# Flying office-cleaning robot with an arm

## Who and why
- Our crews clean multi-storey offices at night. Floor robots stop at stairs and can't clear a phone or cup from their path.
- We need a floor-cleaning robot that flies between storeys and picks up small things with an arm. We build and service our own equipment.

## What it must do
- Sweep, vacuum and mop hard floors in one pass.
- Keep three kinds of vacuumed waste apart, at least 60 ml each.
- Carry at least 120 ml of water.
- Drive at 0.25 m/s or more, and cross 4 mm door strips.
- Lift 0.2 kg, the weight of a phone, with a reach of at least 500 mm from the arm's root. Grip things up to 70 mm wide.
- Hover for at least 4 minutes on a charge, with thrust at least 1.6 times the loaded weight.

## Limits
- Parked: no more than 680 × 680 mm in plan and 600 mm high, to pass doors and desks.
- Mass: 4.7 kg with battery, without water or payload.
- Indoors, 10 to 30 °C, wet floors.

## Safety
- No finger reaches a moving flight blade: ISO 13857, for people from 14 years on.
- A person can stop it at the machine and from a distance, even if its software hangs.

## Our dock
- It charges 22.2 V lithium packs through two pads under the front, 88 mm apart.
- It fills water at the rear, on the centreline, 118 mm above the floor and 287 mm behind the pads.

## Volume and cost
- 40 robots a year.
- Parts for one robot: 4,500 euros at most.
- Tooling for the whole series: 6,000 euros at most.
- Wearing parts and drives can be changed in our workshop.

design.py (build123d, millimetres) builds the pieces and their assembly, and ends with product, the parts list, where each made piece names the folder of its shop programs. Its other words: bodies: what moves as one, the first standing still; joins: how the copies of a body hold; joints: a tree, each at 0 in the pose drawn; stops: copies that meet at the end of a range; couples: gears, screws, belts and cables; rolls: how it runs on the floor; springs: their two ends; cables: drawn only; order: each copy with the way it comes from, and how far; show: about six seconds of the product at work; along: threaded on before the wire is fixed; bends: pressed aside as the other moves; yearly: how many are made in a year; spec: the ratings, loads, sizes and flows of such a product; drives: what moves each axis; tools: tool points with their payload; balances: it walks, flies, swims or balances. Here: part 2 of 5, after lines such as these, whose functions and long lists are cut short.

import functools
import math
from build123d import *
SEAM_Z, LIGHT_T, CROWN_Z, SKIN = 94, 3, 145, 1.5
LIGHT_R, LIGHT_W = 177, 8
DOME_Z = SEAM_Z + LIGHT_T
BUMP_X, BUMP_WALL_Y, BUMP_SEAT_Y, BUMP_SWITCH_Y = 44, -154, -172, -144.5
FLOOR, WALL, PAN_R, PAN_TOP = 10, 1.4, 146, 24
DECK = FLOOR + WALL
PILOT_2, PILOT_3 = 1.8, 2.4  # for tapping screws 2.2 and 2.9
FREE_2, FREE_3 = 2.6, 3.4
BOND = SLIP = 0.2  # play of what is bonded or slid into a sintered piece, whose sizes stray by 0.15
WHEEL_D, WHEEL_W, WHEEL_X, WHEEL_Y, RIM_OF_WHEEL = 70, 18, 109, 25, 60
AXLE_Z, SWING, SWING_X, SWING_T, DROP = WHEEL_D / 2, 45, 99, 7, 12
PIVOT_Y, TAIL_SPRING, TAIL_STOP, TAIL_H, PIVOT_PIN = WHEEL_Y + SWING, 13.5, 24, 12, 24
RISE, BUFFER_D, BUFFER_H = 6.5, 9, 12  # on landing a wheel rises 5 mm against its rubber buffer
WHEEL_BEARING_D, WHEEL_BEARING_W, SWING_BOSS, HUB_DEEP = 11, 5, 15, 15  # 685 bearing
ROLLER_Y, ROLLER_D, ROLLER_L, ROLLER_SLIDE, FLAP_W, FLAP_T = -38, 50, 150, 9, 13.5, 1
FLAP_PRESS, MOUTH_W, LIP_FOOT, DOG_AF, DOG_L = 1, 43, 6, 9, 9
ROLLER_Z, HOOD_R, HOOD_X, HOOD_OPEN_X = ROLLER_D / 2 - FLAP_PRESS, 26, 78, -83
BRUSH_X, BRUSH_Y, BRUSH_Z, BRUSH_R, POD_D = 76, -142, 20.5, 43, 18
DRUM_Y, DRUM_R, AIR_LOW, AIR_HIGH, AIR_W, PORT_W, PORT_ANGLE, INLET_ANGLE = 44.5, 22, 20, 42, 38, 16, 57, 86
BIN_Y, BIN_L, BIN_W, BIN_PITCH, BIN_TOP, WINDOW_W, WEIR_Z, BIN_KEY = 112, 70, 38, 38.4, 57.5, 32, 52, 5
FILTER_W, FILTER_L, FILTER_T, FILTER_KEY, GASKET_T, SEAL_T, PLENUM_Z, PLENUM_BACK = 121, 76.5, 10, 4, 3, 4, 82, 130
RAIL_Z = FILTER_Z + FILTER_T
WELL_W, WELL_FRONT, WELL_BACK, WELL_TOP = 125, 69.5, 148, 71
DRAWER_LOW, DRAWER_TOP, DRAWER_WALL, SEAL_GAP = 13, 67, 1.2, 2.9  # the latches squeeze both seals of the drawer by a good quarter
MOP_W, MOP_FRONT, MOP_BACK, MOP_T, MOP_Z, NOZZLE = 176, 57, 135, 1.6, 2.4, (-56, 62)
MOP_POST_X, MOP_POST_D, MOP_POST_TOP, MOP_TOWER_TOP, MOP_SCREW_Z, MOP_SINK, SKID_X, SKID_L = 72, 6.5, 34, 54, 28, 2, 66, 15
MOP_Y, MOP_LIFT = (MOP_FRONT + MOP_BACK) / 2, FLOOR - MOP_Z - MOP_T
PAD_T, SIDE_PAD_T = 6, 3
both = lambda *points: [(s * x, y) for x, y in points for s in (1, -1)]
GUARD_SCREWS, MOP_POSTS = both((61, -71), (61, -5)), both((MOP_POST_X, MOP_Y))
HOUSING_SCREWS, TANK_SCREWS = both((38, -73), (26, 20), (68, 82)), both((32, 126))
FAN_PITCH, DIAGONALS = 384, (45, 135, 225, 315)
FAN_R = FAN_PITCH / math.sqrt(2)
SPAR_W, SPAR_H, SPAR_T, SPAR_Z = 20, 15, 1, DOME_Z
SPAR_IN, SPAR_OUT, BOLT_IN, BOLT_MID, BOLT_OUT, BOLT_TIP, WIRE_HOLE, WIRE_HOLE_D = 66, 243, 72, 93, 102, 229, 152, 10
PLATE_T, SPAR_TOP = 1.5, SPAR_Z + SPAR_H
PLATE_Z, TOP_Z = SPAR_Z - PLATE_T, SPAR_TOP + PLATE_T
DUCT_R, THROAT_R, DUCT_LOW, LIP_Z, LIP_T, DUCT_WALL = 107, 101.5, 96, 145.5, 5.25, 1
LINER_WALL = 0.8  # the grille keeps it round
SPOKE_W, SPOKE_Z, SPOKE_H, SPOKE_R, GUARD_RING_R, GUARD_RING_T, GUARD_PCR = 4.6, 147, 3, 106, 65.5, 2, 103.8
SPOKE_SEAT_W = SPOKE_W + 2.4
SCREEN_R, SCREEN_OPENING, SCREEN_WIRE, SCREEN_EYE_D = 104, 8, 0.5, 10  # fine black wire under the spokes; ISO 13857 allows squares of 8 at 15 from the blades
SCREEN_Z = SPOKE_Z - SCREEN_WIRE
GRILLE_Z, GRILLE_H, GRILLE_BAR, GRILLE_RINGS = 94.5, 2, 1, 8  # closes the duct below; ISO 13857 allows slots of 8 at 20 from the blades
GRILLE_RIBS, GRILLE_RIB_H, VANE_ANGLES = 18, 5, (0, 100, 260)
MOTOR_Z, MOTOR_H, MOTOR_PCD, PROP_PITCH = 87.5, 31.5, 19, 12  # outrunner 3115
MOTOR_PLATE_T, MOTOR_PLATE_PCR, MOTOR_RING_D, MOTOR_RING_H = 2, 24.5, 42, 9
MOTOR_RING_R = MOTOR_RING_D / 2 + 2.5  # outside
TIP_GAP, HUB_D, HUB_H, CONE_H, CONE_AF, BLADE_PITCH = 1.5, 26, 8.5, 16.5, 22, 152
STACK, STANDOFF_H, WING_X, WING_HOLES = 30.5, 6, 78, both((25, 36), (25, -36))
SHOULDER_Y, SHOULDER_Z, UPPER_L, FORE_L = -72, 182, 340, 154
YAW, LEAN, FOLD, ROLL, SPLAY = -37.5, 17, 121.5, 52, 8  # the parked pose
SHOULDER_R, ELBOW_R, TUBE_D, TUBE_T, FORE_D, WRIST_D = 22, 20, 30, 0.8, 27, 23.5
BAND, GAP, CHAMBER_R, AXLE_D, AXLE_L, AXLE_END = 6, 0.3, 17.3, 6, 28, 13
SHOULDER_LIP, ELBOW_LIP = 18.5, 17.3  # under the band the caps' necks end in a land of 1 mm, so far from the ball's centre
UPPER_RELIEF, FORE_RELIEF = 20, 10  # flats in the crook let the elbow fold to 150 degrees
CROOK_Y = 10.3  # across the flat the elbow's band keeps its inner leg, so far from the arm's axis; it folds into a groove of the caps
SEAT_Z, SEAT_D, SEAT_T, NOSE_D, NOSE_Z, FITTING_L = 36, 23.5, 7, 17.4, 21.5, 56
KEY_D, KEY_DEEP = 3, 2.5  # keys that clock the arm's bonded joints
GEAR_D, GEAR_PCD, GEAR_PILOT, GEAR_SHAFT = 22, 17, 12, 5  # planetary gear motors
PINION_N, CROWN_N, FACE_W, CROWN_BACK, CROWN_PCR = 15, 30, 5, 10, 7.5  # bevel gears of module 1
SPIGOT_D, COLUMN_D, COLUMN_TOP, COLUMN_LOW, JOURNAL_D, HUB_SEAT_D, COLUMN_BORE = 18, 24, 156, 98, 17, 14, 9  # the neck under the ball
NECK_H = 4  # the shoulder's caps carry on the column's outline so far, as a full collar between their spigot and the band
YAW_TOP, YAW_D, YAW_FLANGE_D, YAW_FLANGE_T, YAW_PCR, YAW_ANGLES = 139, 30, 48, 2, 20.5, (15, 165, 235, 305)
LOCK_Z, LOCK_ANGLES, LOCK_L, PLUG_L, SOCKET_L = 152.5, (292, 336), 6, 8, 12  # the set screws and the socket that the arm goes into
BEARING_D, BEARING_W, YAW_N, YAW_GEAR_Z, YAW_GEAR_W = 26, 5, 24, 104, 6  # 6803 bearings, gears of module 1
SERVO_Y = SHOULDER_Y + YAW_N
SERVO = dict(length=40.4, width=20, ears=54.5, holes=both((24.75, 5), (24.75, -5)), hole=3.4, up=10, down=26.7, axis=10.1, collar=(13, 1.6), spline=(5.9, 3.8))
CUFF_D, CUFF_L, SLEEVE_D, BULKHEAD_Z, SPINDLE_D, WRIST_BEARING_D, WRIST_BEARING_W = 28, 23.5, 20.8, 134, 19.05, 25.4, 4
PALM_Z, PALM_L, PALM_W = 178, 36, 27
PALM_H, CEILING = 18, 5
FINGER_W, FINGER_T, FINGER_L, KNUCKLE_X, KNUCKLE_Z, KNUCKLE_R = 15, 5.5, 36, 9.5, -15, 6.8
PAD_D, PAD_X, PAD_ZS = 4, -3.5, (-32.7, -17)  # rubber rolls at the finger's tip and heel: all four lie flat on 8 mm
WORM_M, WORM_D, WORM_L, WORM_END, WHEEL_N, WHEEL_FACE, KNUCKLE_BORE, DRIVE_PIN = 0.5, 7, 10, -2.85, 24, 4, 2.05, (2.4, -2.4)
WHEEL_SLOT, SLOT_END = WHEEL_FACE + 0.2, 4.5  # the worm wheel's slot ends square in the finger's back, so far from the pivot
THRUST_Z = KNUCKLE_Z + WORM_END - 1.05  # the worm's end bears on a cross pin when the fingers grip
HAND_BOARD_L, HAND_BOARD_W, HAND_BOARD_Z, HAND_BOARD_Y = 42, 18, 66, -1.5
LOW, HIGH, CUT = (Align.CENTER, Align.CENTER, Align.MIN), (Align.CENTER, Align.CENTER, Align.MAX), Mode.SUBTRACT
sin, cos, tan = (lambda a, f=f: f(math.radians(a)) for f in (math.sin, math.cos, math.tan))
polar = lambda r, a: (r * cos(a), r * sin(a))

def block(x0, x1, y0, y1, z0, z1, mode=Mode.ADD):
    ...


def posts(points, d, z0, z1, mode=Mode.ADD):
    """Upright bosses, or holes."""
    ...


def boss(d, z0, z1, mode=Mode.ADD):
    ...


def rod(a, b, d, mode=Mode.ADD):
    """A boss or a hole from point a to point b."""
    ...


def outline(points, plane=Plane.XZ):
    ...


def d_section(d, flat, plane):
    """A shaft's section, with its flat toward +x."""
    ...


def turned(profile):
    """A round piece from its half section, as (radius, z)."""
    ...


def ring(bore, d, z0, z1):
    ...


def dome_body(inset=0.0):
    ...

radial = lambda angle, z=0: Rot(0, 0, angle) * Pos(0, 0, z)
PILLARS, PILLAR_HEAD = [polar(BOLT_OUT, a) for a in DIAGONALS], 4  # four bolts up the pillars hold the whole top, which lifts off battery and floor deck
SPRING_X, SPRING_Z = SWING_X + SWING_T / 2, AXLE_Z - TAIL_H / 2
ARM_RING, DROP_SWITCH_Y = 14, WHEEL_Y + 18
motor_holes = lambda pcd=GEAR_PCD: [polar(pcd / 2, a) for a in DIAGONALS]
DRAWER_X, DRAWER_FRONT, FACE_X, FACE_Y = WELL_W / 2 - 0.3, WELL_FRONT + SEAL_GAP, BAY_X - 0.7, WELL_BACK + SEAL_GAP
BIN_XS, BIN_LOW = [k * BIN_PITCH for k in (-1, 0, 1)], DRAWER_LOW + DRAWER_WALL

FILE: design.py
def filter_outline(play=0.0, plane=Plane.XY):
    """One corner is cut, so that the filter fits only with its gasket down."""
    x, y = (FILTER_W + play) / 2, (FILTER_L + play) / 2
    return outline([(-x, -y), (x, -y), (x, y - FILTER_KEY), (x - FILTER_KEY, y), (-x, y)], plane)


def make_filter_gasket():
    """Drawn free, like the two seals."""
    with BuildPart() as gasket:
        with BuildSketch():
            add(filter_outline())
            RectangleRounded(FILTER_W - 8, FILTER_L - 10, 4, mode=CUT)  # it also holds the bins down
            with Locations(*both((BIN_PITCH / 2, 0))):
                Rectangle(5, FILTER_L - 8)  # bars that seal on the walls between the bins
        extrude(amount=GASKET_T)
    return gasket.part


def make_inlet_seal():
    """On the drawer's front, round the three windows."""
    with BuildPart() as seal:
        with BuildSketch():
            RectangleRounded(2 * BIN_PITCH + WINDOW_W + 8, AIR_HIGH - AIR_LOW + 8, 2)
            with Locations(*[(x, 0) for x in BIN_XS]):
                RectangleRounded(WINDOW_W, AIR_HIGH - AIR_LOW, 1, mode=CUT)
        extrude(amount=SEAL_T)
    return seal.part


def make_mouth_seal():
    """On the rim of the well; y is the height above the floor."""
    with BuildPart() as seal:
        with BuildSketch():
            with Locations((0, FLOOR)):
                RectangleRounded(2 * FACE_X, WELL_TOP + WALL - FLOOR, 1, align=(Align.CENTER, Align.MIN))
            with Locations((0, DRAWER_LOW - 0.1)):
                Rectangle(WELL_W, RAIL_Z - DRAWER_LOW + 0.2, align=(Align.CENTER, Align.MIN), mode=CUT)
        extrude(amount=SEAL_T)
    return seal.part


def mop_outline(inset=0.0):
    with BuildSketch() as sketch:
        with Locations((0, MOP_Y)):
            RectangleRounded(MOP_W - 2 * inset, MOP_BACK - MOP_FRONT - 2 * inset, 18 - inset)
    return sketch.sketch


def make_mop_carrier():
    """Floats on two posts under light springs; its skids lift it over a sill."""
    top = MOP_Z + MOP_T
    with BuildPart() as carrier:
        extrude(Pos(0, 0, MOP_Z / 2) * mop_outline(), top - MOP_Z / 2)
        extrude(mop_outline(WALL), MOP_Z, mode=CUT)  # the pad lies within a rim
        skid = [(MOP_FRONT + 1, MOP_Z / 2), (MOP_FRONT - 2, MOP_Z / 2), (MOP_FRONT - SKID_L, FLOOR - 2), (MOP_FRONT - SKID_L, FLOOR - 0.5), (MOP_FRONT - 6, FLOOR - 2.5), (MOP_FRONT - 0.5, top), (MOP_FRONT + 1, top)]
        for x in (SKID_X, -SKID_X):
            extrude(outline(skid, Plane.YZ.offset(x)), 1.7, both=True)
        posts(MOP_POSTS, MOP_POST_D, top, MOP_POST_TOP)
        chamfer(carrier.edges().group_by(Axis.Z)[-1], 0.6)
        for x, y in MOP_POSTS:  # the screw in this slot keeps the mop on in flight
            block(x - 1.3, x + 1.3, y - 4, y + 4, MOP_SCREW_Z - MOP_LIFT - 2, MOP_SCREW_Z + 1.1 + MOP_SINK, CUT)
        with BuildSketch():
            with Locations((0, NOZZLE[1])):
                SlotCenterToCenter(-2 * NOZZLE[0], 3)  # spreads the water over the pad
            with Locations(*HOUSING_SCREWS[4:], *PILLARS[:2]):
                Circle(3.5)
        extrude(amount=top, mode=CUT)
    return carrier.part


def make_mop_pad():
    with BuildPart() as pad:
        extrude(mop_outline(WALL + 0.3), MOP_Z)
    return pad.part


def hexagon(across, z):
    with BuildSketch(Plane.XY.offset(z)) as sketch:
        RegularPolygon(across / 2, 6, major_radius=False)
    return sketch.sketch


def make_roller():
    """Along z, from the idle end to the motor's end."""
    with BuildPart() as roller:
        boss(22, 0, ROLLER_L)
        with PolarLocations(0, 4, 45):  # slots of the rubber flaps
            block(10, 15, -1.9, 1.9, 0, ROLLER_L)
            block(ROLLER_D / 2 - FLAP_W, 15, -(FLAP_T + BOND) / 2, (FLAP_T + BOND) / 2, 0, ROLLER_L, CUT)
        boss(19, 10, ROLLER_L - DOG_L - 2, CUT)
        posts([polar(6.5, a) for a in (90, 270)], 4, 0, 10, CUT)  # lets the powder out
        boss(5 + BOND, 0, 9, CUT)
        extrude(hexagon(DOG_AF + 0.4, ROLLER_L), -DOG_L, mode=CUT)
        loft([hexagon(DOG_AF + 0.4, ROLLER_L - 2.5), hexagon(DOG_AF + 4, ROLLER_L)], mode=CUT)  # the funnel finds the dog
    return roller.part


def make_roller_dog():
    """Bonded on the motor's shaft; its pointed hexagon turns the roller into line."""
    with BuildPart() as dog:
        extrude(hexagon(DOG_AF, 0), DOG_L - 2.5)
        loft([hexagon(DOG_AF, DOG_L - 2.5), hexagon(DOG_AF - 2.2, DOG_L)])
        extrude(d_section(GEAR_SHAFT + BOND, 2 + BOND / 2, Plane.XY), DOG_L, mode=CUT)
    return dog.part


def make_roller_flap():
    with BuildPart() as flap:
        block(0, FLAP_W, 0, ROLLER_L, 0, FLAP_T)
    return flap.part


def make_roller_guard():
    """Frames the suction mouth, and carries the roller's idle bearing."""
    plate = -ROLLER_L / 2 - 2
    with BuildPart() as guard:
        with BuildSketch(Plane.XY.offset(FLOOR - 2)):
            with Locations((-6, ROLLER_Y)):
                RectangleRounded(180, 2 * HOOD_R + 7, 4)
            with Locations(*GUARD_SCREWS):
                SlotCenterToCenter(1, 9, rotation=90)
                Circle(FREE_3 / 2, mode=CUT)
            with Locations((0, ROLLER_Y)):
                Rectangle(ROLLER_L + 4, MOUTH_W, mode=CUT)
        extrude(amount=2)
        for s in (1, -1):  # ribs along the mouth, inside the hood
            block(plate, -plate, ROLLER_Y + s * (HOOD_R - 2.2), ROLLER_Y + s * (HOOD_R - 0.4), FLOOR, FLOOR + 4.5)
        block(plate - 5, plate, ROLLER_Y - HOOD_R + 0.4, ROLLER_Y + HOOD_R - 0.4, FLOOR, ROLLER_Z)
        with BuildSketch(Plane.YZ.offset(plate)):
            with Locations((ROLLER_Y, ROLLER_Z)):
                Circle(HOOD_R - 0.4)
                Rectangle(60, 30, align=(Align.CENTER, Align.MAX), mode=CUT)
        extrude(amount=-5)
        rod((plate, ROLLER_Y, ROLLER_Z), (plate - 5, ROLLER_Y, ROLLER_Z), 7 + BOND, CUT)
    return guard.part


LIP_SECTION = [(0, FLOOR - 2), (LIP_FOOT, FLOOR - 2), (LIP_FOOT, FLOOR - 3), (1.2, FLOOR - 3), (2.4, 0), (1.6, 0)]  # it trails


def floor_lip(length):
    """A rubber profile along z that closes the mouth down to the floor."""
    with BuildPart() as lip:
        extrude(outline(LIP_SECTION, Plane.XY), length / 2, both=True)
    return lip.part


REAR_LIP_L, SIDE_LIP_L = ROLLER_L + 4 + 2 * LIP_FOOT, MOUTH_W - 0.4


def make_rear_lip():
    return floor_lip(REAR_LIP_L)


def make_side_lip():
    return floor_lip(SIDE_LIP_L)


TUFT_ROOT, TUFT_TIP = (5, 10.6), (BRUSH_R, 0.5)  # radius, height


def make_side_brush():
    """Six soft, tapered tufts in one with their hub, which stretches over the motor's shaft."""
    with BuildPart() as brush:
        revolve(outline([(0, 7.5), (6, 7.5), (8, 9), (8, 13), (5, 16.3), (0, 16.3)]), Axis.Z)
        for k in range(6):
            root, tip = (Vector(*polar(r, 60 * k), z) for r, z in (TUFT_ROOT, TUFT_TIP))
            with Locations(Plane(root, z_dir=tip - root)):
                Cone(2.6, 0.5, (tip - root).length, align=LOW)
        extrude(d_section(2.6, 0.8, Plane.XY.offset(17)), -6.7, mode=CUT)
    return brush.part


def make_swing_arm():
    """Along z from the motor's face; the pivot lies at +x. Its boss holds the wheel's bearing inside the wheel. It is turned over for the other side."""
    with BuildPart() as arm:
        with BuildSketch():
            Circle(ARM_RING)
            Polygon((0, -11), (SWING, -TAIL_H / 2), (SWING + TAIL_STOP + 4, -TAIL_H / 2), (SWING + TAIL_STOP + 4, TAIL_H / 2), (SWING, TAIL_H / 2), (0, 11), align=None)
        extrude(amount=SWING_T)
        boss(2 * ARM_RING - 3, SWING_T, SWING_BOSS)
        posts([(SWING, 0)], 10, -5, 0)
        posts([(SWING, 0)], 4.3, -5, SWING_T, CUT)
        rod((SWING + TAIL_SPRING, -TAIL_H / 2 - 3, SWING_T / 2), (SWING + TAIL_SPRING, TAIL_H / 2 + 3, SWING_T / 2), 6.4)
        boss(GEAR_PILOT + 0.2, 0, 2.5, CUT)
        boss(WHEEL_BEARING_D - 1.6, 0, SWING_BOSS, CUT)
        boss(WHEEL_BEARING_D + BOND, SWING_BOSS - WHEEL_BEARING_W, SWING_BOSS, CUT)
        posts(motor_holes(), 2.3, 0, SWING_T, CUT)
        posts(motor_holes(), 4.2, SWING_T, SWING_BOSS, CUT)
    return arm.part


def make_wheel():
    r, hub = RIM_OF_WHEEL / 2, SWING_X + SWING_BOSS + 0.5 - WHEEL_X
    with BuildPart() as wheel:
        revolve(outline([(0, hub), (5.5, hub), (5.5, 8), (r - 2, 8), (r - 2, 0), (r, 0), (r, WHEEL_W), (r - 2, WHEEL_W), (r - 2, 10.5), (5.5, 10.5), (5.5, HUB_DEEP + 2), (0, HUB_DEEP + 2)]), Axis.Z)
        posts([polar(17, 60 * k) for k in range(6)], 12, 0, WHEEL_W, CUT)
        extrude(d_section(GEAR_SHAFT + SLIP, 2 + SLIP / 2, Plane.XY), HUB_DEEP, mode=CUT)
        boss(FREE_3, 0, HUB_DEEP + 2, CUT)
    return wheel.part


def make_landing_buffer():
    with BuildPart() as buffer:
        boss(BUFFER_D, 0, BUFFER_H)
    return buffer.part


# Springs, as (bore, outside, fitted length). Each wheel is pressed down with half of its load, and the buffer bears the rest; the mop with 3 N.
WHEEL_SPRING, BUMPER_SPRING, MOP_SPRING = (7, 9.4, SPRING_Z - DECK), (6.2, 7.4, BUMP_WALL_Y - 4 - BUMP_SEAT_Y), (5.2, 6, MOP_TOWER_TOP - MOP_POST_TOP)


def make_wheel_spring():
    return ring(*WHEEL_SPRING[:2], 0, WHEEL_SPRING[2])


def make_bumper_spring():
    return ring(*BUMPER_SPRING[:2], 0, BUMPER_SPRING[2])


def make_mop_spring():
    return ring(*MOP_SPRING[:2], 0, MOP_SPRING[2])


def make_side_pad():
    """Drawn free; the battery squeezes it by a third."""
    with BuildPart() as pad:
        with BuildSketch():
            RectangleRounded(10, 10, 1)
        extrude(amount=SIDE_PAD_T)
    return pad.part


def make_battery_pad():
    """Drawn free; the battery squeezes it by a third."""
    with BuildPart() as pad:
        with BuildSketch():
            RectangleRounded(10, 50, 1)
        extrude(amount=PAD_T)
    return pad.part


def make_charging_contact():
    with BuildPart() as contact:
        with BuildSketch():
            RectangleRounded(14, 24, 2)
        extrude(amount=0.5)
    return contact.part


# ---- Frame
YAW_BOLTS = [(x, SHOULDER_Y + y) for x, y in (polar(YAW_PCR, a) for a in YAW_ANGLES)]
SERVO_MID = SERVO["length"] / 2 - SERVO["axis"]
SERVO_SCREWS = [(SERVO_MID + x, SERVO_Y + y) for x, y in SERVO["holes"]]
STACK_HOLES = both((STACK / 2, STACK / 2), (STACK / 2, -STACK / 2))  # 30.5 mm flight stack
STANDOFFS = STACK_HOLES + [(s * WING_X + x, y) for s in (1, -1) for x, y in WING_HOLES]
SPAR_BOLTS = [polar(r, a) for r in (BOLT_IN, BOLT_MID) for a in DIAGONALS]


def frame_outline():
    half = [(16, -98), (56, -74), (69, -85), (85, -69), (62, -42), (62, 42), (85, 69), (69, 85), (44, 62)]
    with BuildSketch() as sketch:
        Polygon(*half, *[(-x, y) for x, y in half[::-1]], align=None)
        with Locations(*SPAR_BOLTS, *YAW_BOLTS):
            Circle(FREE_3 / 2, mode=CUT)
    return sketch.sketch


def make_lower_plate():
    with BuildPart() as plate:
        with BuildSketch() as sketch:
            add(frame_outline())
            fillet([v for v in sketch.faces()[0].outer_wire().vertices()], 5)
            with Locations((SERVO_MID, SERVO_Y)):
                RectangleRounded(SERVO["length"] + 1, SERVO["width"] + 1, 1, mode=CUT)
            with Locations((0, SHOULDER_Y - 2)):
                Circle(8, mode=CUT)
            with Locations(*both((31, 10))):  # the fan switch sheds its heat into the strip between
                RectangleRounded(30, 70, 10, mode=CUT)
            with Locations(*SERVO_SCREWS, *PILLARS):
                Circle(FREE_3 / 2, mode=CUT)
        extrude(amount=PLATE_T)
    return plate.part


def make_upper_plate():
    with BuildPart() as plate:
        with BuildSketch() as sketch:
            add(frame_outline())
            Rectangle(2 * (WING_X + 31), 84)
            fillet([v for v in sketch.faces()[0].outer_wire().vertices()], 5)
            with Locations((0, SHOULDER_Y)):
                Circle(YAW_D / 2 + 0.1, mode=CUT)
            with Locations(*both((WING_X + 4, 0))):
                RectangleRounded(42, 60, 8, mode=CUT)
            with Locations(*both((37, 0))):
                RectangleRounded(26, 58, 8, mode=CUT)
            with Locations((0, 37)):
                RectangleRounded(44, 28, 8, mode=CUT)
            with Locations((0, -32)):
                RectangleRounded(36, 18, 6, mode=CUT)
            Circle(11, mode=CUT)
            with Locations(*STANDOFFS, *PILLARS):
                Circle(2.1, mode=CUT)
        extrude(amount=PLATE_T)
    return plate.part


def make_spar():
    """Along x from the robot's centre."""
    with BuildPart() as spar:
        with BuildSketch(Plane.YZ.offset(SPAR_IN)):
            RectangleRounded(SPAR_W, SPAR_H, 2)
            RectangleRounded(SPAR_W - 2 * SPAR_T, SPAR_H - 2 * SPAR_T, 1, mode=CUT)
        extrude(amount=SPAR_OUT - SPAR_IN)
        posts([(x, 0) for x in (BOLT_IN, BOLT_MID, BOLT_OUT, BOLT_TIP)], FREE_3, -SPAR_H, SPAR_H, CUT)
        posts([(WIRE_HOLE, 0)], WIRE_HOLE_D, 0, SPAR_H, CUT)
    return spar.part


def tongue(x0, x1):
    """What fills the spar under a bolt."""
    with BuildPart() as fill:
        with BuildSketch(Plane.YZ.offset(x0)):
            RectangleRounded(SPAR_W - 2 * SPAR_T - 0.3, SPAR_H - 2 * SPAR_T - 0.2, 1.2)
        extrude(amount=x1 - x0)
        chamfer(fill.faces().sort_by(Axis.X)[0].edges(), 0.6)
    return fill.part


def make_spar_plug():
    with BuildPart() as plug:
        add(tongue(SPAR_IN, BOLT_OUT + 6))
        posts([(x, 0) for x in (BOLT_IN, BOLT_MID, BOLT_OUT)], FREE_3, -SPAR_H, SPAR_H, CUT)
        block(BOLT_IN + 5, BOLT_MID - 5, -7, 7, -SPAR_H, SPAR_H, CUT)
    return plug.part


# ---- Fans: each stands on its own axis, with the body toward -x
SPOKE_ANGLES, GUARD_HOLE_D = [45 * k for k in range(8)], 2.5
GUARD_HOLES, PLATE_HOLES = ([polar(r, a) for a in DIAGONALS] for r in (GUARD_PCR, MOTOR_PLATE_PCR))


def clear_of_body():
    add(Pos(-FAN_R, 0, 0) * Rot(0, 0, 180) * dome_body(-1.5), mode=CUT)
    posts([(-FAN_R, 0)], 2 * LIGHT_R + 2, DUCT_LOW - 1, DOME_Z + 0.5, CUT)
    block(-DUCT_R - 10, -THROAT_R + 10, -SPAR_W / 2 - 0.3, SPAR_W / 2 + 0.3, DUCT_LOW - 1, SPAR_TOP + 0.1, CUT)

def make_duct_shell():
    """The white skin, with its hollow rolled lip."""
    centre = (THROAT_R + LIP_T, LIP_Z)
    with BuildPart() as duct:
        with BuildSketch(Plane.XZ):
            with Locations(centre):
                Circle(LIP_T)
                RegularPolygon(LIP_T - DUCT_WALL, 12, mode=CUT)
            with Locations((DUCT_R - DUCT_WALL, LIP_Z)):
                Rectangle(10, 10, align=Align.MAX, mode=CUT)
            with Locations((DUCT_R - DUCT_WALL, SPOKE_Z)):  # the lip's inner edge lies on the screen
                Rectangle(10, SPOKE_Z - LIP_Z, align=Align.MAX, mode=CUT)
            with Locations((DUCT_R - DUCT_WALL, DUCT_LOW)):
                Rectangle(DUCT_WALL, LIP_Z - LIP_T + DUCT_WALL - DUCT_LOW, align=Align.MIN)
        revolve(axis=Axis.Z)
        with PolarLocations(0, len(SPOKE_ANGLES)):  # seats of the guard's spokes
            block(THROAT_R, SPOKE_R + 1.5, -SPOKE_SEAT_W / 2, SPOKE_SEAT_W / 2, LIP_Z, SPOKE_Z)
            block(THROAT_R + 2.2, SPOKE_R + 1.5, -SPOKE_SEAT_W / 2, SPOKE_SEAT_W / 2, LIP_Z, LIP_Z + 4)
            block(THROAT_R - 1, SPOKE_R + 0.2, -SPOKE_W / 2 - 0.2, SPOKE_W / 2 + 0.2, SPOKE_Z, SPOKE_Z + 6, CUT)
        posts(GUARD_HOLES, FREE_2, LIP_Z, SPOKE_Z, CUT)
        clear_of_body()
    return duct.part


def outlet_grille():
    """Rings on ribs, from the motor's ring to the throat. The spar closes the strip that is left open for its nut."""
    hub, top = MOTOR_RING_R, GRILLE_Z + GRILLE_H
    pitch, step = (THROAT_R + GRILLE_BAR - hub) / (GRILLE_RINGS + 1), 360 // GRILLE_RIBS
    rings = [hub - GRILLE_BAR / 2 + k * pitch for k in range(1, GRILLE_RINGS + 1)]
    outer, wall = rings[GRILLE_RINGS // 2], THROAT_R + LINER_WALL / 2
    with BuildPart() as web:
        extrude(outline([(hub - 1, top - GRILLE_RIB_H), (hub - 1, top), (wall, GRILLE_Z + GRILLE_RIB_H), (wall, GRILLE_Z)]), GRILLE_BAR / 2, both=True)
    with BuildPart() as grille:
        with BuildSketch(Plane.XY.offset(GRILLE_Z)):
            Circle(THROAT_R + LINER_WALL)
            Circle(THROAT_R, mode=CUT)
            for r in rings[::-1]:
                Circle(r + GRILLE_BAR / 2)
                Circle(r - GRILLE_BAR / 2, mode=CUT)
            with PolarLocations(outer, GRILLE_RIBS, step / 2):  # short ribs keep the outer rings from spreading
                Rectangle(wall - outer, GRILLE_BAR, align=(Align.MIN, Align.CENTER))
            with Locations((-hub, 0)):
                Rectangle(rings[-1] - hub, SPAR_W, align=(Align.MAX, Align.CENTER))
            Rectangle(DUCT_R, SPAR_W - 2 * GRILLE_BAR, align=(Align.MAX, Align.CENTER), mode=CUT)
            with Locations((-FAN_R, 0)):
                Circle(LIGHT_R + 1, mode=CUT)
        extrude(amount=GRILLE_H)
        with Locations(*[Rot(0, 0, a) for a in range(0, 360, step) if a not in (*VANE_ANGLES, 180)]):
            add(web.part)
    return grille.part


def make_duct_liner():
    """The black throat, with three vanes that hold the open ring round the motor, the grille between them, and the tongue that goes into the spar."""
    end, mid, top = SPAR_OUT - FAN_R, SPAR_Z + SPAR_H / 2, MOTOR_Z + MOTOR_RING_H
    with BuildPart() as liner:
        add(ring(2 * THROAT_R, 2 * (THROAT_R + LINER_WALL), DUCT_LOW, SCREEN_Z - SLIP))  # its edge backs the screen
        with PolarLocations(0, len(SPOKE_ANGLES)):  # notches that take the shell's seats and clock it
            block(THROAT_R - 1, DUCT_R, -SPOKE_SEAT_W / 2 - 2 * SLIP, SPOKE_SEAT_W / 2 + 2 * SLIP, LIP_Z, SCREEN_Z, CUT)
        with PolarLocations(0, 4, 45):  # ribs that centre the shell and take the guard's screws
            block(THROAT_R + 0.5, DUCT_R - DUCT_WALL - 0.25, -2.4, 2.4, LIP_Z - 11, LIP_Z)
            block(THROAT_R + 0.5, DUCT_R - DUCT_WALL - 0.25, -0.6, 0.6, DUCT_LOW, LIP_Z)
        posts(GUARD_HOLES, PILOT_2, LIP_Z - 10, LIP_Z, CUT)
        clear_of_body()
        for a in VANE_ANGLES:
            extrude(outline([(19, MOTOR_Z), (19, top), (THROAT_R + 0.5, DUCT_LOW + 8), (THROAT_R + 0.5, DUCT_LOW)], Plane.XZ.rotated((0, 0, a))), 1.6, both=True)
        boss(2 * MOTOR_RING_R, MOTOR_Z, top)
        posts(PLATE_HOLES, 6, MOTOR_Z, top)
        block(end + 2, -14, -18, 18, MOTOR_Z, top)
        block(end, -14, -SPAR_W / 2, SPAR_W / 2, MOTOR_Z - 3, SPAR_TOP)
        add(Pos(0, 0, mid) * tongue(BOLT_TIP - FAN_R - 10, end + 0.5))
        boss(MOTOR_RING_D, MOTOR_Z - 3, SPAR_TOP, CUT)
        add(outlet_grille())
        block(BOLT_TIP - FAN_R - 11, end, 3.3, SPAR_W / 2, mid - 3, mid + 3, CUT)  # the motor's wires
        block(end - 6, -15, 0.5, 8.4, MOTOR_Z - 1, mid + 3, CUT)
        posts([(BOLT_TIP - FAN_R, 0)], FREE_3, SPAR_Z, SPAR_TOP, CUT)
        posts(PLATE_HOLES, PILOT_2, MOTOR_Z, top, CUT)
    return liner.part


def make_motor_plate():
    """A cross in the slipstream, which leaves the motor's base open and carries its heat off. The thrust draws it against the liner."""
    with BuildPart() as plate:
        with BuildSketch():
            for a in DIAGONALS[:2]:
                SlotCenterToCenter(2 * MOTOR_PLATE_PCR, 9, rotation=a)
            Circle(10.5)
            Circle(4.5, mode=CUT)
            with Locations(*motor_holes(MOTOR_PCD)):
                Circle(FREE_3 / 2, mode=CUT)
            with Locations(*PLATE_HOLES):
                Circle(FREE_2 / 2, mode=CUT)
        extrude(amount=MOTOR_PLATE_T)
    return plate.part


def make_fan_guard():
    """Aluminium: it bears 45 N at its middle before it meets the spinner."""
    with BuildPart() as guard:
        with BuildSketch():
            Circle(GUARD_RING_R + GUARD_RING_T / 2)
            Circle(GUARD_RING_R - GUARD_RING_T / 2, mode=CUT)
            for a in SPOKE_ANGLES[:4]:
                Rectangle(2 * SPOKE_R, SPOKE_W, rotation=a)
            with Locations(*GUARD_HOLES):
                Circle(GUARD_HOLE_D / 2, mode=CUT)
        extrude(amount=SPOKE_H)
    return guard.part


def make_fan_screen():
    """Welded wire mesh, bought cut to size, with notches for the spokes' seats and an eye over the spinner."""
    pitch = SCREEN_OPENING + SCREEN_WIRE
    wires = 2 * int(SCREEN_R / pitch) + 1
    with BuildPart() as screen:
        with BuildSketch():
            with GridLocations(pitch, 0, wires, 1):
                Rectangle(SCREEN_WIRE, 2 * SCREEN_R)
            with GridLocations(0, pitch, 1, wires):
                Rectangle(2 * SCREEN_R, SCREEN_WIRE)
            Circle(SCREEN_R, mode=Mode.INTERSECT)
            with PolarLocations(THROAT_R - 0.5, len(SPOKE_ANGLES)):
                Rectangle(SCREEN_OPENING, SPOKE_SEAT_W + 4 * SLIP, align=(Align.MIN, Align.CENTER), mode=CUT)
            Circle(SCREEN_EYE_D / 2, mode=CUT)
        extrude(amount=SCREEN_WIRE)
    return screen.part


PROP_HOLES = both((PROP_PITCH / 2, 0))


@functools.cache
def make_left_rotor():
    """A bought propeller, moulded and balanced. It turns anticlockwise, seen from above."""
    tip = THROAT_R - TIP_GAP
    rows = [(8, 14, 5.6), (22, 17, 5), (40, 25, 3.6), (60, 28, 2.7), (80, 27, 2.1), (tip + 1, 24, 1.6)]  # radius, chord, thickness
    foil = [(1, 0.12), (0.4, 0.42), (-0.1, 0.56), (-0.7, 0.42), (-1, 0.12)]  # back of the section, along the chord
    with BuildPart() as blade:
        for r, chord, thick in rows:
            angle = min(math.degrees(math.atan(BLADE_PITCH / (2 * math.pi * r))), 12 + r * 0.35)
            with BuildSketch(Plane.YZ.offset(r).shift_origin((r, 0, HUB_H / 2)).rotated((angle, 0, 0))):
                with BuildLine():
                    back, face = ([(-u * chord / 2, s * max(v * thick, 0.45)) for u, v in foil] for s in (1, -0.9))
                    Spline(*back)
                    Line(back[-1], face[-1])
                    Spline(*face)
                    Line(face[0], back[0])
                make_face()
        loft()
    with BuildPart() as rotor:
        with Locations(Rot(0, 0, 60)):
            boss(HUB_D, 0, HUB_H)
        for a in (0, 120, 240):
            add(Rot(0, 0, a) * blade.part)
        with Locations(Rot(0, 0, 60)):
            boss(2 * tip, -10, 30, Mode.INTERSECT)
        boss(5.05, 0, HUB_H, CUT)
        posts(PROP_HOLES, 3.2, 0, HUB_H, CUT)  # two screws drive it, either way round
    return rotor.part


def make_right_rotor():
    with BuildPart() as rotor:
        add(mirror(make_left_rotor(), Plane.XZ, mode=Mode.PRIVATE))
    return rotor.part


CONE = [(HUB_D / 2, 0), (HUB_D / 2, 1), (0.8, CONE_H)]
CONE_THREAD, CONE_DRILL, CONE_RECESS = 8.5, 10.5, (9.5, 2)


def make_spinner():
    """The rotor's cap nut, tapped M5, over the heads of the propeller's screws; it goes on with thread lock."""
    r, deep = CONE_RECESS
    with BuildPart() as spinner:
        revolve(outline([(r, 0), *CONE, (0, CONE_H), (0, CONE_DRILL + 1.25), (2.1, CONE_DRILL), (2.1, CONE_THREAD), (2.5, CONE_THREAD), (2.5, deep), (r, deep)]), Axis.Z)
        extrude(hexagon(CONE_AF, 0), CONE_H, mode=Mode.INTERSECT)  # flats for a spanner at its foot
    return spinner.part


# ---- Arm. A ball joint turns about x. The upper arm holds the ball's middle band and the motor, the other link the two caps and the crown gear; each lies along -z.
def gear_outline(teeth, module, backlash, plane=Plane.XY):
    """Involute teeth of 20 degrees, the first on +x."""
    pitch = teeth * module / 2
    base, tip, root = pitch * cos(20), pitch + module, pitch - 1.25 * module
    involute = lambda r: math.degrees(math.tan(a := math.acos(min(base / r, 1))) - a)
    half = lambda r: 90 / teeth - math.degrees(backlash / 2 / pitch) + involute(pitch) - involute(r)
    radii = [root, *(max(base, root + 0.1) + (tip - max(base, root + 0.1)) * k / 3 for k in range(4))]
    with BuildSketch(plane) as sketch:
        with BuildLine():
            for k in range(teeth):
                a = 360 * k / teeth
                up, down = ([polar(r, a + s * half(r)) for r in radii] for s in (-1, 1))
                Spline(*up)
                Line(up[-1], down[-1])
                Spline(*down)
                Line(down[0], polar(root, a + 360 / teeth - half(root)))
        make_face()
    return sketch.sketch


def bevel_teeth(teeth, mate):
    """Straight bevel teeth of module 1 with the cone's apex at the origin, the first on +x; and the corners of their blank."""
    cone, reach = math.degrees(math.atan2(teeth, mate)), math.hypot(teeth, mate) / 2
    pitch = teeth / 2 / cos(cone)
    involute = lambda r: math.tan(a := math.acos(min(pitch * cos(20) / r, 1))) - a
    half = lambda h: math.degrees((math.pi / 4 - 0.05) / pitch + involute(pitch) - involute(pitch + h)) / cos(cone)
    heel = lambda h, f=1: (f * (teeth / 2 + h * cos(cone)), f * (mate / 2 - h * sin(cone)))
    heights, toe = (-1.2, -0.45, 0, 0.5, 0.95), 1 - FACE_W / reach
    flank = [(-half(h), h) for h in heights] + [(half(h), h) for h in heights[::-1]]
    rays = [polar(heel(h)[0] / heel(h)[1], 360 * k / teeth + a) for k in range(teeth) for a, h in flank]
    sections = [Wire.make_polygon([(x * z, y * z, z) for x, y in rays]) for z in (mate / 4, mate / 2 + 3)]
    return Solid.make_loft(sections, ruled=True), [heel(-1.3, toe), heel(1.1, toe), heel(1.1), heel(-1.3)]


CROWN_PINS = [(CROWN_PCR, 0), (-CROWN_PCR, 0)]
CROWN_FRONT = 6.2


def make_crown_gear():
    teeth, rim = bevel_teeth(CROWN_N, PINION_N)
    with BuildPart() as gear:
        revolve(outline([(AXLE_D / 2, CROWN_FRONT), (rim[0][0] - 0.3, CROWN_FRONT), *rim, (12.5, CROWN_BACK), (AXLE_D / 2, CROWN_BACK)]), Axis.Z)
        add(teeth, mode=Mode.INTERSECT)
        posts(CROWN_PINS, 3, 5, CROWN_BACK, CUT)
    return gear.part


PINION_SCREW_Z = 18


def make_pinion():
    teeth, rim = bevel_teeth(PINION_N, CROWN_N)
    with BuildPart() as gear:
        revolve(outline([(0, rim[0][1]), *rim, (0, rim[3][1])]), Axis.Z)
        add(teeth, mode=Mode.INTERSECT)
        boss(11, rim[3][1], NOSE_Z - 1.1)
        extrude(d_section(GEAR_SHAFT, 2, Plane.XY), NOSE_Z, mode=CUT)
        rod((0, 0, PINION_SCREW_Z), (6, 0, PINION_SCREW_Z), 3, CUT)
    return gear.part


def relief(angle, side, inset=0.0):
    """The plane of a flat in the crook of the elbow; what lies on its top is cut away."""
    normal = Vector(0, side * cos(angle), sin(angle))
    return Plane(normal * (-GAP - inset), x_dir=(1, 0, 0), z_dir=normal)


clear_of_ball = lambda r, d: math.sqrt((r + GAP) ** 2 - d * d / 4)
TUBE_BORE = TUBE_D - 2 * TUBE_T
tube_end = lambda r: round(clear_of_ball(r, TUBE_BORE) + 0.1, 1)
SEAT_PIN_Z = SEAT_Z + SEAT_T / 2
HUB_LOW, HUB_HIGH = -8, 5
WAY_R, WAY_ANGLE, LOOP_X, LOOP_Y = 11.7, 109, -9.2, -2
CHANNEL_IN, CHANNEL_OUT, CHANNEL_MOUTH, CHANNEL_W, CHANNEL_END, CHANNEL_X = -4, -10, -10.9, 3.4, 40, -8.2  # the cable's channel in a cap, and where the cable lies in it


def joint_fitting(r, folds):
    """The ball's middle band, on the spigot that is bonded into the tube and takes the motor."""
    with BuildPart() as neck:
        boss(TUBE_BORE - 0.2, -FITTING_L, -clear_of_ball(r, TUBE_BORE) - 1.2)
        chamfer(neck.edges().group_by(Axis.Z)[0], 0.6)
        for s in (1, -1):
            with BuildPart(mode=CUT):
                Sphere(r + GAP, rotation=(0, 90, 0))
                block(s * BAND, s * 30, -30, 30, -30, 30, Mode.INTERSECT)
    with BuildPart() as fitting:
        Sphere(r, rotation=(0, 90, 0))
        block(-BAND, BAND, -30, 30, -30, 30, Mode.INTERSECT)
        add(neck.part)
        key_z = -tube_end(r) - KEY_DEEP
        rod((0, 12, key_z), (0, TUBE_D / 2 - 0.1, key_z), KEY_D - 0.2)  # key and stop, in the tube's notch
        rod((HUB_HIGH - 1.1, 0, 0), (BAND, 0, 0), 32.6, CUT)  # room for the crown gear
        rod((HUB_LOW, 0, 0), (HUB_HIGH, 0, 0), 13)
        rod((HUB_LOW, 0, 0), (HUB_HIGH, 0, 0), 8 + BOND, CUT)
        boss(NOSE_D + BOND, -FITTING_L, -9.3, CUT)
        boss(21.4, -FITTING_L, 2.5 - SEAT_Z, CUT)
        boss(SEAT_D + SLIP, -FITTING_L, -SEAT_Z, CUT)
        rod((-20, 0, -SEAT_PIN_Z), (20, 0, -SEAT_PIN_Z), 3 + SLIP, CUT)
        with Locations(Rot(0, 0, WAY_ANGLE)):  # the cable's way
            block(10, 15, -1.8, 1.8, -FITTING_L, -clear_of_ball(r, TUBE_BORE) - 2, CUT)
        posts([polar(WAY_R, WAY_ANGLE)], 3.2, -24, -5, CUT)
        add(Rot(0, 90, 0) * ring(17, 27.2, -BAND, -2.4), mode=CUT)
        if folds:
            with BuildPart(mode=CUT):
                with Locations(relief(UPPER_RELIEF, -1)):
                    Box(60, 140, 30, align=LOW)
                Sphere(r, rotation=(0, 90, 0), mode=CUT)
                block(-BAND, BAND, -CROOK_Y, 0, -FITTING_L, 0, CUT)  # the band's inner leg stays
    return fitting.part


def make_shoulder_fitting():
    return joint_fitting(SHOULDER_R, False)


def make_elbow_fitting():
    return joint_fitting(ELBOW_R, True)


def ball_cap(r, side, spigot, lip):
    """One cap of a ball, with its half of the spigot. The cap on +x carries the crown gear, the other the cable's loop."""
    across = Plane.YZ if side > 0 else Plane((0, 0, 0), x_dir=(0, 1, 0), z_dir=(-1, 0, 0))
    with BuildPart() as room:
        Sphere(CHAMBER_R, rotation=(0, 90, 0))
        block(0, side * (CROWN_BACK if side > 0 else 13), -30, 30, -30, 30, Mode.INTERSECT)
    with BuildPart() as cap:
        add(spigot)
        with BuildPart(mode=CUT):
            Sphere(r + GAP, rotation=(0, 90, 0))
            block(-BAND - GAP, BAND + GAP, -30, 30, -30, 30, Mode.INTERSECT)
        block(-BAND - GAP, BAND + GAP, -30, 30, -lip, 0, CUT)
        with BuildPart():
            Sphere(r, rotation=(0, 90, 0))
            block(side * (BAND + GAP), side * 30, -30, 30, -30, 30, Mode.INTERSECT)
        block(0, -side * 30, -30, 30, -60, 30, CUT)
        add(room.part, mode=CUT)
        with Locations(across):
            if side > 0:
                posts([(0, CROWN_PCR), (0, -CROWN_PCR)], 3 + BOND, CROWN_BACK, CROWN_BACK + 4.5, CUT)
                boss(AXLE_FIT + SLIP, 0, AXLE_END, CUT)
                boss(FREE_3, 0, r, CUT)
                boss(6.2, AXLE_END + 2.5, r, CUT)
            else:
                boss(11, 1.2 - HUB_LOW, 14)
                boss(AXLE_FIT + SLIP, 0, r, CUT)
                boss(9.4, AXLE_L - AXLE_END, r, CUT)
        if side < 0:
            channel = [(CHANNEL_MOUTH, -11), (CHANNEL_IN, -11), (CHANNEL_IN, -r - 1.5), (-2.5, -r - 6), (0, -r - 6), (0, -CHANNEL_END), (CHANNEL_OUT, -CHANNEL_END), (CHANNEL_OUT, -16), (CHANNEL_MOUTH, -13)]
            extrude(outline(channel, Plane.XZ.offset(-LOOP_Y)), CHANNEL_W / 2, both=True, mode=CUT)  # open toward the band
    return cap.part


def shoulder_cap(side):
    top, low = COLUMN_TOP - SHOULDER_Z, SOCKET_Z + 1 - SHOULDER_Z
    flare = [(COLUMN_D / 2, top + NECK_H), (14, top + NECK_H + 4.5), (14, top + NECK_H + 7), (0, top + NECK_H + 7)]
    with BuildPart() as spigot:
        revolve(outline([(0, low), (SPIGOT_D / 2 - 0.7, low), (SPIGOT_D / 2 - 0.15, low + 0.6), (SPIGOT_D / 2 - 0.15, top), (COLUMN_D / 2, top), *flare]), Axis.Z)
        for a in LOCK_ANGLES:
            rod(*((*polar(-r, a), LOCK_Z - SHOULDER_Z) for r in (COLUMN_D / 2 - LOCK_L, SPIGOT_D / 2)), 3.2, CUT)
        boss(COLUMN_BORE, low, low + PLUG_L, CUT)  # the arm's plug, which mates as the spigot goes home
    return ball_cap(SHOULDER_R, side, spigot.part, SHOULDER_LIP)


FORE_WALL, FORE_SPIGOT = 1.3, 42
FORE_BORE = FORE_D - 2 * FORE_WALL - 0.8
FORE_START = clear_of_ball(ELBOW_R, FORE_BORE)


def elbow_cap(side):
    with BuildPart() as spigot:
        boss(FORE_BORE - 0.2, -FORE_SPIGOT, -14)
        chamfer(spigot.edges().group_by(Axis.Z)[0], 0.6)
        split(bisect_by=relief(FORE_RELIEF, 1), keep=Keep.BOTTOM)
        with Locations(relief(UPPER_RELIEF + FORE_RELIEF, 1, CROOK_Y)):  # groove for the band's inner leg
            Box(2 * (BAND + GAP), 140, 30, align=LOW, mode=CUT)
        block(-BAND - GAP, CHANNEL_IN, LOOP_Y, FORE_BORE, -ELBOW_R - 2.5, 0, CUT)  # a land where the groove meets the cable's channel
        with BuildPart():  # a stub with a flat clocks the forearm
            boss(FORE_BORE - 1.6, -FORE_SPIGOT - KEY_DEEP, -FORE_SPIGOT)
            block(-15, 15, 5.65, 15, -60, 0, CUT)
        posts([(0, -3)], 12, -60, -29, CUT)  # room for the bus's slack
    return ball_cap(ELBOW_R, side, spigot.part, ELBOW_LIP)


def make_shoulder_gear_cap():
    return shoulder_cap(1)


def make_shoulder_cable_cap():
    return shoulder_cap(-1)


def make_elbow_gear_cap():
    return elbow_cap(1)


def make_elbow_cable_cap():
    return elbow_cap(-1)


AXLE_FIT, AXLE_THREAD = AXLE_D - 0.03, 8


def make_joint_axle():
    r, z = AXLE_FIT / 2, AXLE_L / 2
    return turned([(1.5, -z), (r - 0.4, -z), (r, 0.4 - z), (r, z - 0.4), (r - 0.4, z), (1.5, z), (1.5, z - AXLE_THREAD), (1.25, z - AXLE_THREAD), (1.25, AXLE_THREAD - z), (1.5, AXLE_THREAD - z)])


NOSE_TOP = SEAT_T + SEAT_Z - NOSE_Z
SEAT = [(SEAT_D / 2, 0), (SEAT_D / 2, SEAT_T - 0.4), (SEAT_D / 2 - 0.4, SEAT_T), (NOSE_D / 2, SEAT_T), (NOSE_D / 2, NOSE_TOP - 2.2), (NOSE_D / 2 - 0.9, NOSE_TOP)]
SEAT_PILOT, SEAT_PIN_DEEP, NOSE_BORE, FLUTE_W = 2.5, 4, 7, 5


def make_motor_seat():
    """Rim and nose both lie in the fitting and share the pinion's moment; the pins take only the motor's torque."""
    with BuildPart() as seat:
        revolve(outline([(GEAR_PILOT / 2 + 0.02, 0), *SEAT, (NOSE_BORE / 2, SEAT[-1][1]), (NOSE_BORE / 2, SEAT_PILOT), (GEAR_PILOT / 2 + 0.02, SEAT_PILOT)]), Axis.Z)
        with BuildSketch(Plane.XY.offset(SEAT_T)):  # flutes for the motor's screws
            with PolarLocations(GEAR_PCD / 2 + 3, 4, 45):
                SlotCenterToCenter(6, FLUTE_W)
        extrude(amount=NOSE_TOP, mode=CUT)
        posts(motor_holes(), 2.3, 0, SEAT_T, CUT)
        rod((-SEAT_D, 0, SEAT_T / 2), (SEAT_D, 0, SEAT_T / 2), 3, CUT)
    return seat.part


TUBE_FROM, TUBE_TO = tube_end(SHOULDER_R), UPPER_L - tube_end(ELBOW_R)


def make_upper_arm_tube():
    """Along z from the shoulder."""
    with BuildPart() as tube:
        add(ring(TUBE_BORE, TUBE_D, TUBE_FROM, TUBE_TO))
        split(bisect_by=Plane(Pos(0, 0, UPPER_L) * relief(UPPER_RELIEF, -1).location), keep=Keep.BOTTOM)
        with BuildSketch(Plane.XZ):  # notches for the fittings' keys, at the back
            with Locations((0, TUBE_FROM), (0, TUBE_TO)):
                SlotCenterToCenter(2 * KEY_DEEP, KEY_D, rotation=90)
        extrude(amount=-TUBE_D, mode=CUT)
    return tube.part


def make_forearm():
    inner = WRIST_D / 2 - FORE_WALL + 0.05
    with BuildPart() as bore:
        revolve(outline([(0, -FORE_SPIGOT), (FORE_BORE / 2, -FORE_SPIGOT), (inner, -BULKHEAD_Z + 2), (inner, -FORE_L), (0, -FORE_L)]), Axis.Z)
        split(bisect_by=relief(FORE_RELIEF, 1, FORE_WALL), keep=Keep.BOTTOM)
        for s in (1, -1):  # rails of the hand's board
            block(s * (HAND_BOARD_W / 2 - 0.8), s * 14, HAND_BOARD_Y - 1.3, HAND_BOARD_Y + 2.3, -FORE_SPIGOT - KEY_DEEP - 0.3, -HAND_BOARD_Z + 10, CUT)
        block(-HAND_BOARD_W / 2 - 0.1, HAND_BOARD_W / 2 + 0.1, HAND_BOARD_Y - 0.2, HAND_BOARD_Y + 1.2, -FORE_SPIGOT, -HAND_BOARD_Z)
    with BuildPart() as arm:
        revolve(outline([(0, -FORE_START), (FORE_D / 2, -FORE_START), (WRIST_D / 2, -FORE_L), (0, -FORE_L)]), Axis.Z)
        split(bisect_by=relief(FORE_RELIEF, 1), keep=Keep.BOTTOM)
        boss(FORE_BORE, -FORE_SPIGOT, 0, CUT)
        add(bore.part, mode=CUT)
        block(-KEY_D / 2, KEY_D / 2, 0, WRIST_D, -FORE_L, KEY_DEEP - FORE_L, CUT)  # for the cuff's key
    return arm.part


WRIST_PCD, COLLAR_D, COLLAR_L, WRIST_STOP = 11, 8, 5, 114
WRIST_SCREW_Z = BULKHEAD_Z + 5 + COLLAR_L / 2
WRIST_BEARING_Z = PALM_Z - 1.5
GRIP_SCREWS = both((8.8, 0))


def make_cuff():
    """The black wrist, on a sleeve that carries the wrist's motor and the hand's board, which are plugged together before they go into the forearm."""
    end, seat, r = -FORE_L - CUFF_L, WRIST_BEARING_W - WRIST_BEARING_Z, (WRIST_BEARING_D + BOND) / 2
    with BuildPart() as cuff:
        revolve(outline([(3.6, -BULKHEAD_Z), (SLEEVE_D / 2 - 0.5, -BULKHEAD_Z), (SLEEVE_D / 2, -BULKHEAD_Z - 0.5), (SLEEVE_D / 2, -FORE_L), (CUFF_D / 2 - 0.5, -FORE_L), (CUFF_D / 2, -FORE_L - 0.5), (CUFF_D / 2, end),
                         (r + 0.3, end), (r, end + 0.5), (r, seat), (11.7, seat), (11.7, -FORE_L - 3), (9.3, -FORE_L - 3), (9.3, -BULKHEAD_Z - 2), (3.6, -BULKHEAD_Z - 2)]), Axis.Z)
        posts(both((WRIST_PCD / 2, 0)), 2.3, -BULKHEAD_Z - 2, -BULKHEAD_Z, CUT)
        block(-1.6, 1.6, -11, -7.5, -BULKHEAD_Z - 6, -BULKHEAD_Z, CUT)  # the gripper's wires
        rod((0, 0, -WRIST_SCREW_Z), (*polar(12, ROLL), -WRIST_SCREW_Z), 5, CUT)  # the key's way to the collar's set screw
        block(0.1 - KEY_D / 2, KEY_D / 2 - 0.1, 10, WRIST_D / 2 - 0.2, -FORE_L, KEY_DEEP - 0.2 - FORE_L)
        with BuildPart():  # rails of the hand's board
            for s in (1, -1):
                block(s * 8.3, s * 11, HAND_BOARD_Y - 1.3, HAND_BOARD_Y + 2.3, -BULKHEAD_Z - 1, 6 - HAND_BOARD_Z)
            boss(SLEEVE_D - 0.2, -FORE_L, 0, Mode.INTERSECT)
            block(-HAND_BOARD_W / 2 - 0.1, HAND_BOARD_W / 2 + 0.1, HAND_BOARD_Y - 0.1, HAND_BOARD_Y + 1.1, -HAND_BOARD_Z - HAND_BOARD_L / 2, 0, CUT)
        for a in (-WRIST_STOP, WRIST_STOP):  # stops just past the wrist's range, on which it also homes
            with Locations(radial(90 + a)):
                block(7.6, 9.6, -1.2, 1.2, -BULKHEAD_Z - 9, -BULKHEAD_Z - 2)
    return cuff.part


def make_palm():
    """With the spindle that turns in the cuff and houses the gripper's motor."""
    top, screw, r = PALM_Z - BULKHEAD_Z - 5, PALM_Z - WRIST_SCREW_Z, (SPINDLE_D - BOND) / 2
    with BuildPart() as palm:
        block(-PALM_L / 2, PALM_L / 2, -PALM_W / 2, PALM_W / 2, -PALM_H, 0)
        fillet(palm.edges().filter_by(Axis.Z), 1)
        rod((0, -PALM_W / 2 + 1, THRUST_Z), (0, PALM_W / 2 - 1, THRUST_Z), 5.6)  # lobes for the thrust pin
        revolve(outline([(0, 0), (10.3, 0), (10.3, 1.5), (r, 1.5), (r, 6), (8.9, 7), (8.9, top - 9), (5.5, top - 8), (5.5, top), (0, top)]), Axis.Z)
        block(-1.5, 1.5, 5, 8.75, top - 9, top)  # lug that meets the cuff's stops
        block(1.2 - PALM_L / 2, PALM_L / 2 - 1.2, -FINGER_W / 2 - 0.3, FINGER_W / 2 + 0.3, THRUST_Z - 3, -CEILING, CUT)
        block(-PALM_L, PALM_L, -FINGER_W / 2 - 0.3, FINGER_W / 2 + 0.3, -PALM_H, KNUCKLE_Z + KNUCKLE_R + 0.5, CUT)
        block(-6.15, 6.15, -5.15, 5.15, -CEILING, 28, CUT)
        block(-2, 2, -10, -4.2, 21, top - 7, CUT)  # the wires leave here
        boss(COLLAR_D + BOND, top - COLLAR_L, top, CUT)
        boss(FREE_3, top - 8, top, CUT)
        block(0, 6, -FREE_3 / 2, FREE_3 / 2, screw - FREE_3 / 2, top, CUT)  # the set screw also keys the collar
        posts(GRIP_SCREWS, PILOT_2, -CEILING, 0.9, CUT)
        for x, z in (*both((KNUCKLE_X, KNUCKLE_Z)), (0, THRUST_Z)):
            rod((x, -PALM_W, z), (x, PALM_W, z), 2 + BOND, CUT)
    return palm.part


def make_hand_light():
    """Fluorescent acrylic, without a lamp of its own"""
    with BuildPart() as light:
        with BuildSketch():
            Circle(19.5)
            with Locations((0, PALM_W / 2)):
                Rectangle(26, 10, align=(Align.CENTER, Align.MIN), mode=Mode.INTERSECT)
        extrude(amount=LIGHT_T)
    return light.part


def make_grip_plate():
    with BuildPart() as plate:
        with BuildSketch():
            RectangleRounded(2 * KNUCKLE_X + 7, 11, 2)
            Circle(2.2, mode=CUT)
            with Locations(*both((4.5, 0))):
                Circle(0.9, mode=CUT)
            with Locations(*GRIP_SCREWS):
                Circle(FREE_2 / 2, mode=CUT)
        extrude(amount=1)
    return plate.part


def make_finger():
    """About its pivot, which is y; +x is its back. Wide open, its tip reaches down the side of a flat thing."""
    inner, (tip, heel) = KNUCKLE_R - FINGER_T, PAD_ZS
    with BuildPart() as finger:
        with BuildSketch(Plane.XZ):
            Circle(KNUCKLE_R - 0.9)  # clear of the worm
            with Locations((KNUCKLE_R, 0)):
                Rectangle(FINGER_T, FINGER_L, align=Align.MAX)
            Polygon((inner, tip + 2.7), (PAD_X + 1, tip + 1.2), (PAD_X - 0.5, tip), (PAD_X - 0.5, -FINGER_L), (inner, -FINGER_L), align=None)  # seats of the pads
            Polygon((inner, heel + 3.5), (PAD_X + 0.5, heel + 2.7), (PAD_X + 0.5, heel - 2.7), (inner, heel - 3.5), align=None)
            with Locations(*[(PAD_X, z) for z in PAD_ZS]):
                Circle(PAD_D / 2 + 0.02, mode=CUT)
        extrude(amount=FINGER_W / 2, both=True)
        rod((0, -WHEEL_SLOT / 2, 0), (0, WHEEL_SLOT / 2, 0), 2 * KNUCKLE_R + 0.6, CUT)  # slot of the worm wheel
        block(0, KNUCKLE_R, -WHEEL_SLOT / 2, WHEEL_SLOT / 2, -SLOT_END, 0, CUT)
        rod((0, -FINGER_W, 0), (0, FINGER_W, 0), 2.2, CUT)
        rod((DRIVE_PIN[0], -FINGER_W, DRIVE_PIN[1]), (DRIVE_PIN[0], FINGER_W, DRIVE_PIN[1]), 2 + BOND, CUT)
    return finger.part


def make_finger_pad():
    with BuildPart() as pad:
        boss(PAD_D, -FINGER_W / 2, FINGER_W / 2)
    return pad.part


LEAD_ANGLE = round(math.degrees(math.atan(WORM_M / WORM_D)), 1)
WHEEL_PIN = polar(math.hypot(*DRIVE_PIN), 90 / WHEEL_N)  # a quarter of a pitch off a tooth, so that one wheel serves both sides


def make_worm_wheel():
    twist = math.degrees(WHEEL_FACE * tan(LEAD_ANGLE) / (WHEEL_N * WORM_M / 2))
    section = gear_outline(WHEEL_N, WORM_M, 0.1, Plane.XY.rotated((0, 0, -twist / 2)).offset(-WHEEL_FACE / 2))
    with BuildPart() as wheel:
        add(Solid.extrude_linear_with_rotation(section.face(), (0, 0, 0), (0, 0, WHEEL_FACE), twist))
        boss(KNUCKLE_BORE, -WHEEL_FACE, WHEEL_FACE, CUT)
        posts([WHEEL_PIN], 2, -WHEEL_FACE, WHEEL_FACE, CUT)
    return wheel.part


def make_worm():
    lead, r, half = math.pi * WORM_M, WORM_D / 2, lambda h: math.pi * WORM_M / 4 + 0.02 + h * tan(20)
    low, high = -1.25 * WORM_M, WORM_M + 0.1
    groove = outline([(r + low, -half(low)), (r + high, -half(high)), (r + high, half(high)), (r + low, half(low))])
    turn = Solid.sweep(groove.face(), Wire([Edge.make_helix(lead, lead, r)]), is_frenet=True)
    with BuildPart() as worm:
        boss(WORM_D + 2 * WORM_M, WORM_END, WORM_END + WORM_L)
        for k in range(-3, 5):
            add(Pos(0, 0, k * lead) * turn, mode=CUT)
        extrude(d_section(3.04, 1.02, Plane.XY), WORM_L, both=True, mode=CUT)
    return worm.part


# ---- Yaw axis, in the robot's heights
YAW_LOW = SPAR_TOP
YAW_HOUSING = [(YAW_D / 2 - 0.4, YAW_LOW), (YAW_D / 2, YAW_LOW + 0.4), (YAW_D / 2, TOP_Z), (YAW_FLANGE_D / 2, TOP_Z), (YAW_FLANGE_D / 2, TOP_Z + YAW_FLANGE_T), (YAW_D / 2, TOP_Z + YAW_FLANGE_T), (YAW_D / 2, YAW_TOP - 0.4), (YAW_D / 2 - 0.4, YAW_TOP)]
YAW_WAIST, BEARING_SEAT = 24, BEARING_D - 0.016  # N7


def make_yaw_housing():
    r, waist = BEARING_SEAT / 2, YAW_WAIST / 2
    with BuildPart() as housing:
        revolve(outline([*YAW_HOUSING, (r + 0.3, YAW_TOP), (r, YAW_TOP - 0.3), (r, YAW_TOP - BEARING_W), (waist, YAW_TOP - BEARING_W), (waist, YAW_LOW + BEARING_W), (r, YAW_LOW + BEARING_W), (r, YAW_LOW + 0.3), (r + 0.3, YAW_LOW)]), Axis.Z)
        posts([polar(YAW_PCR, a) for a in YAW_ANGLES], FREE_3, TOP_Z, TOP_Z + YAW_FLANGE_T, CUT)
    return housing.part
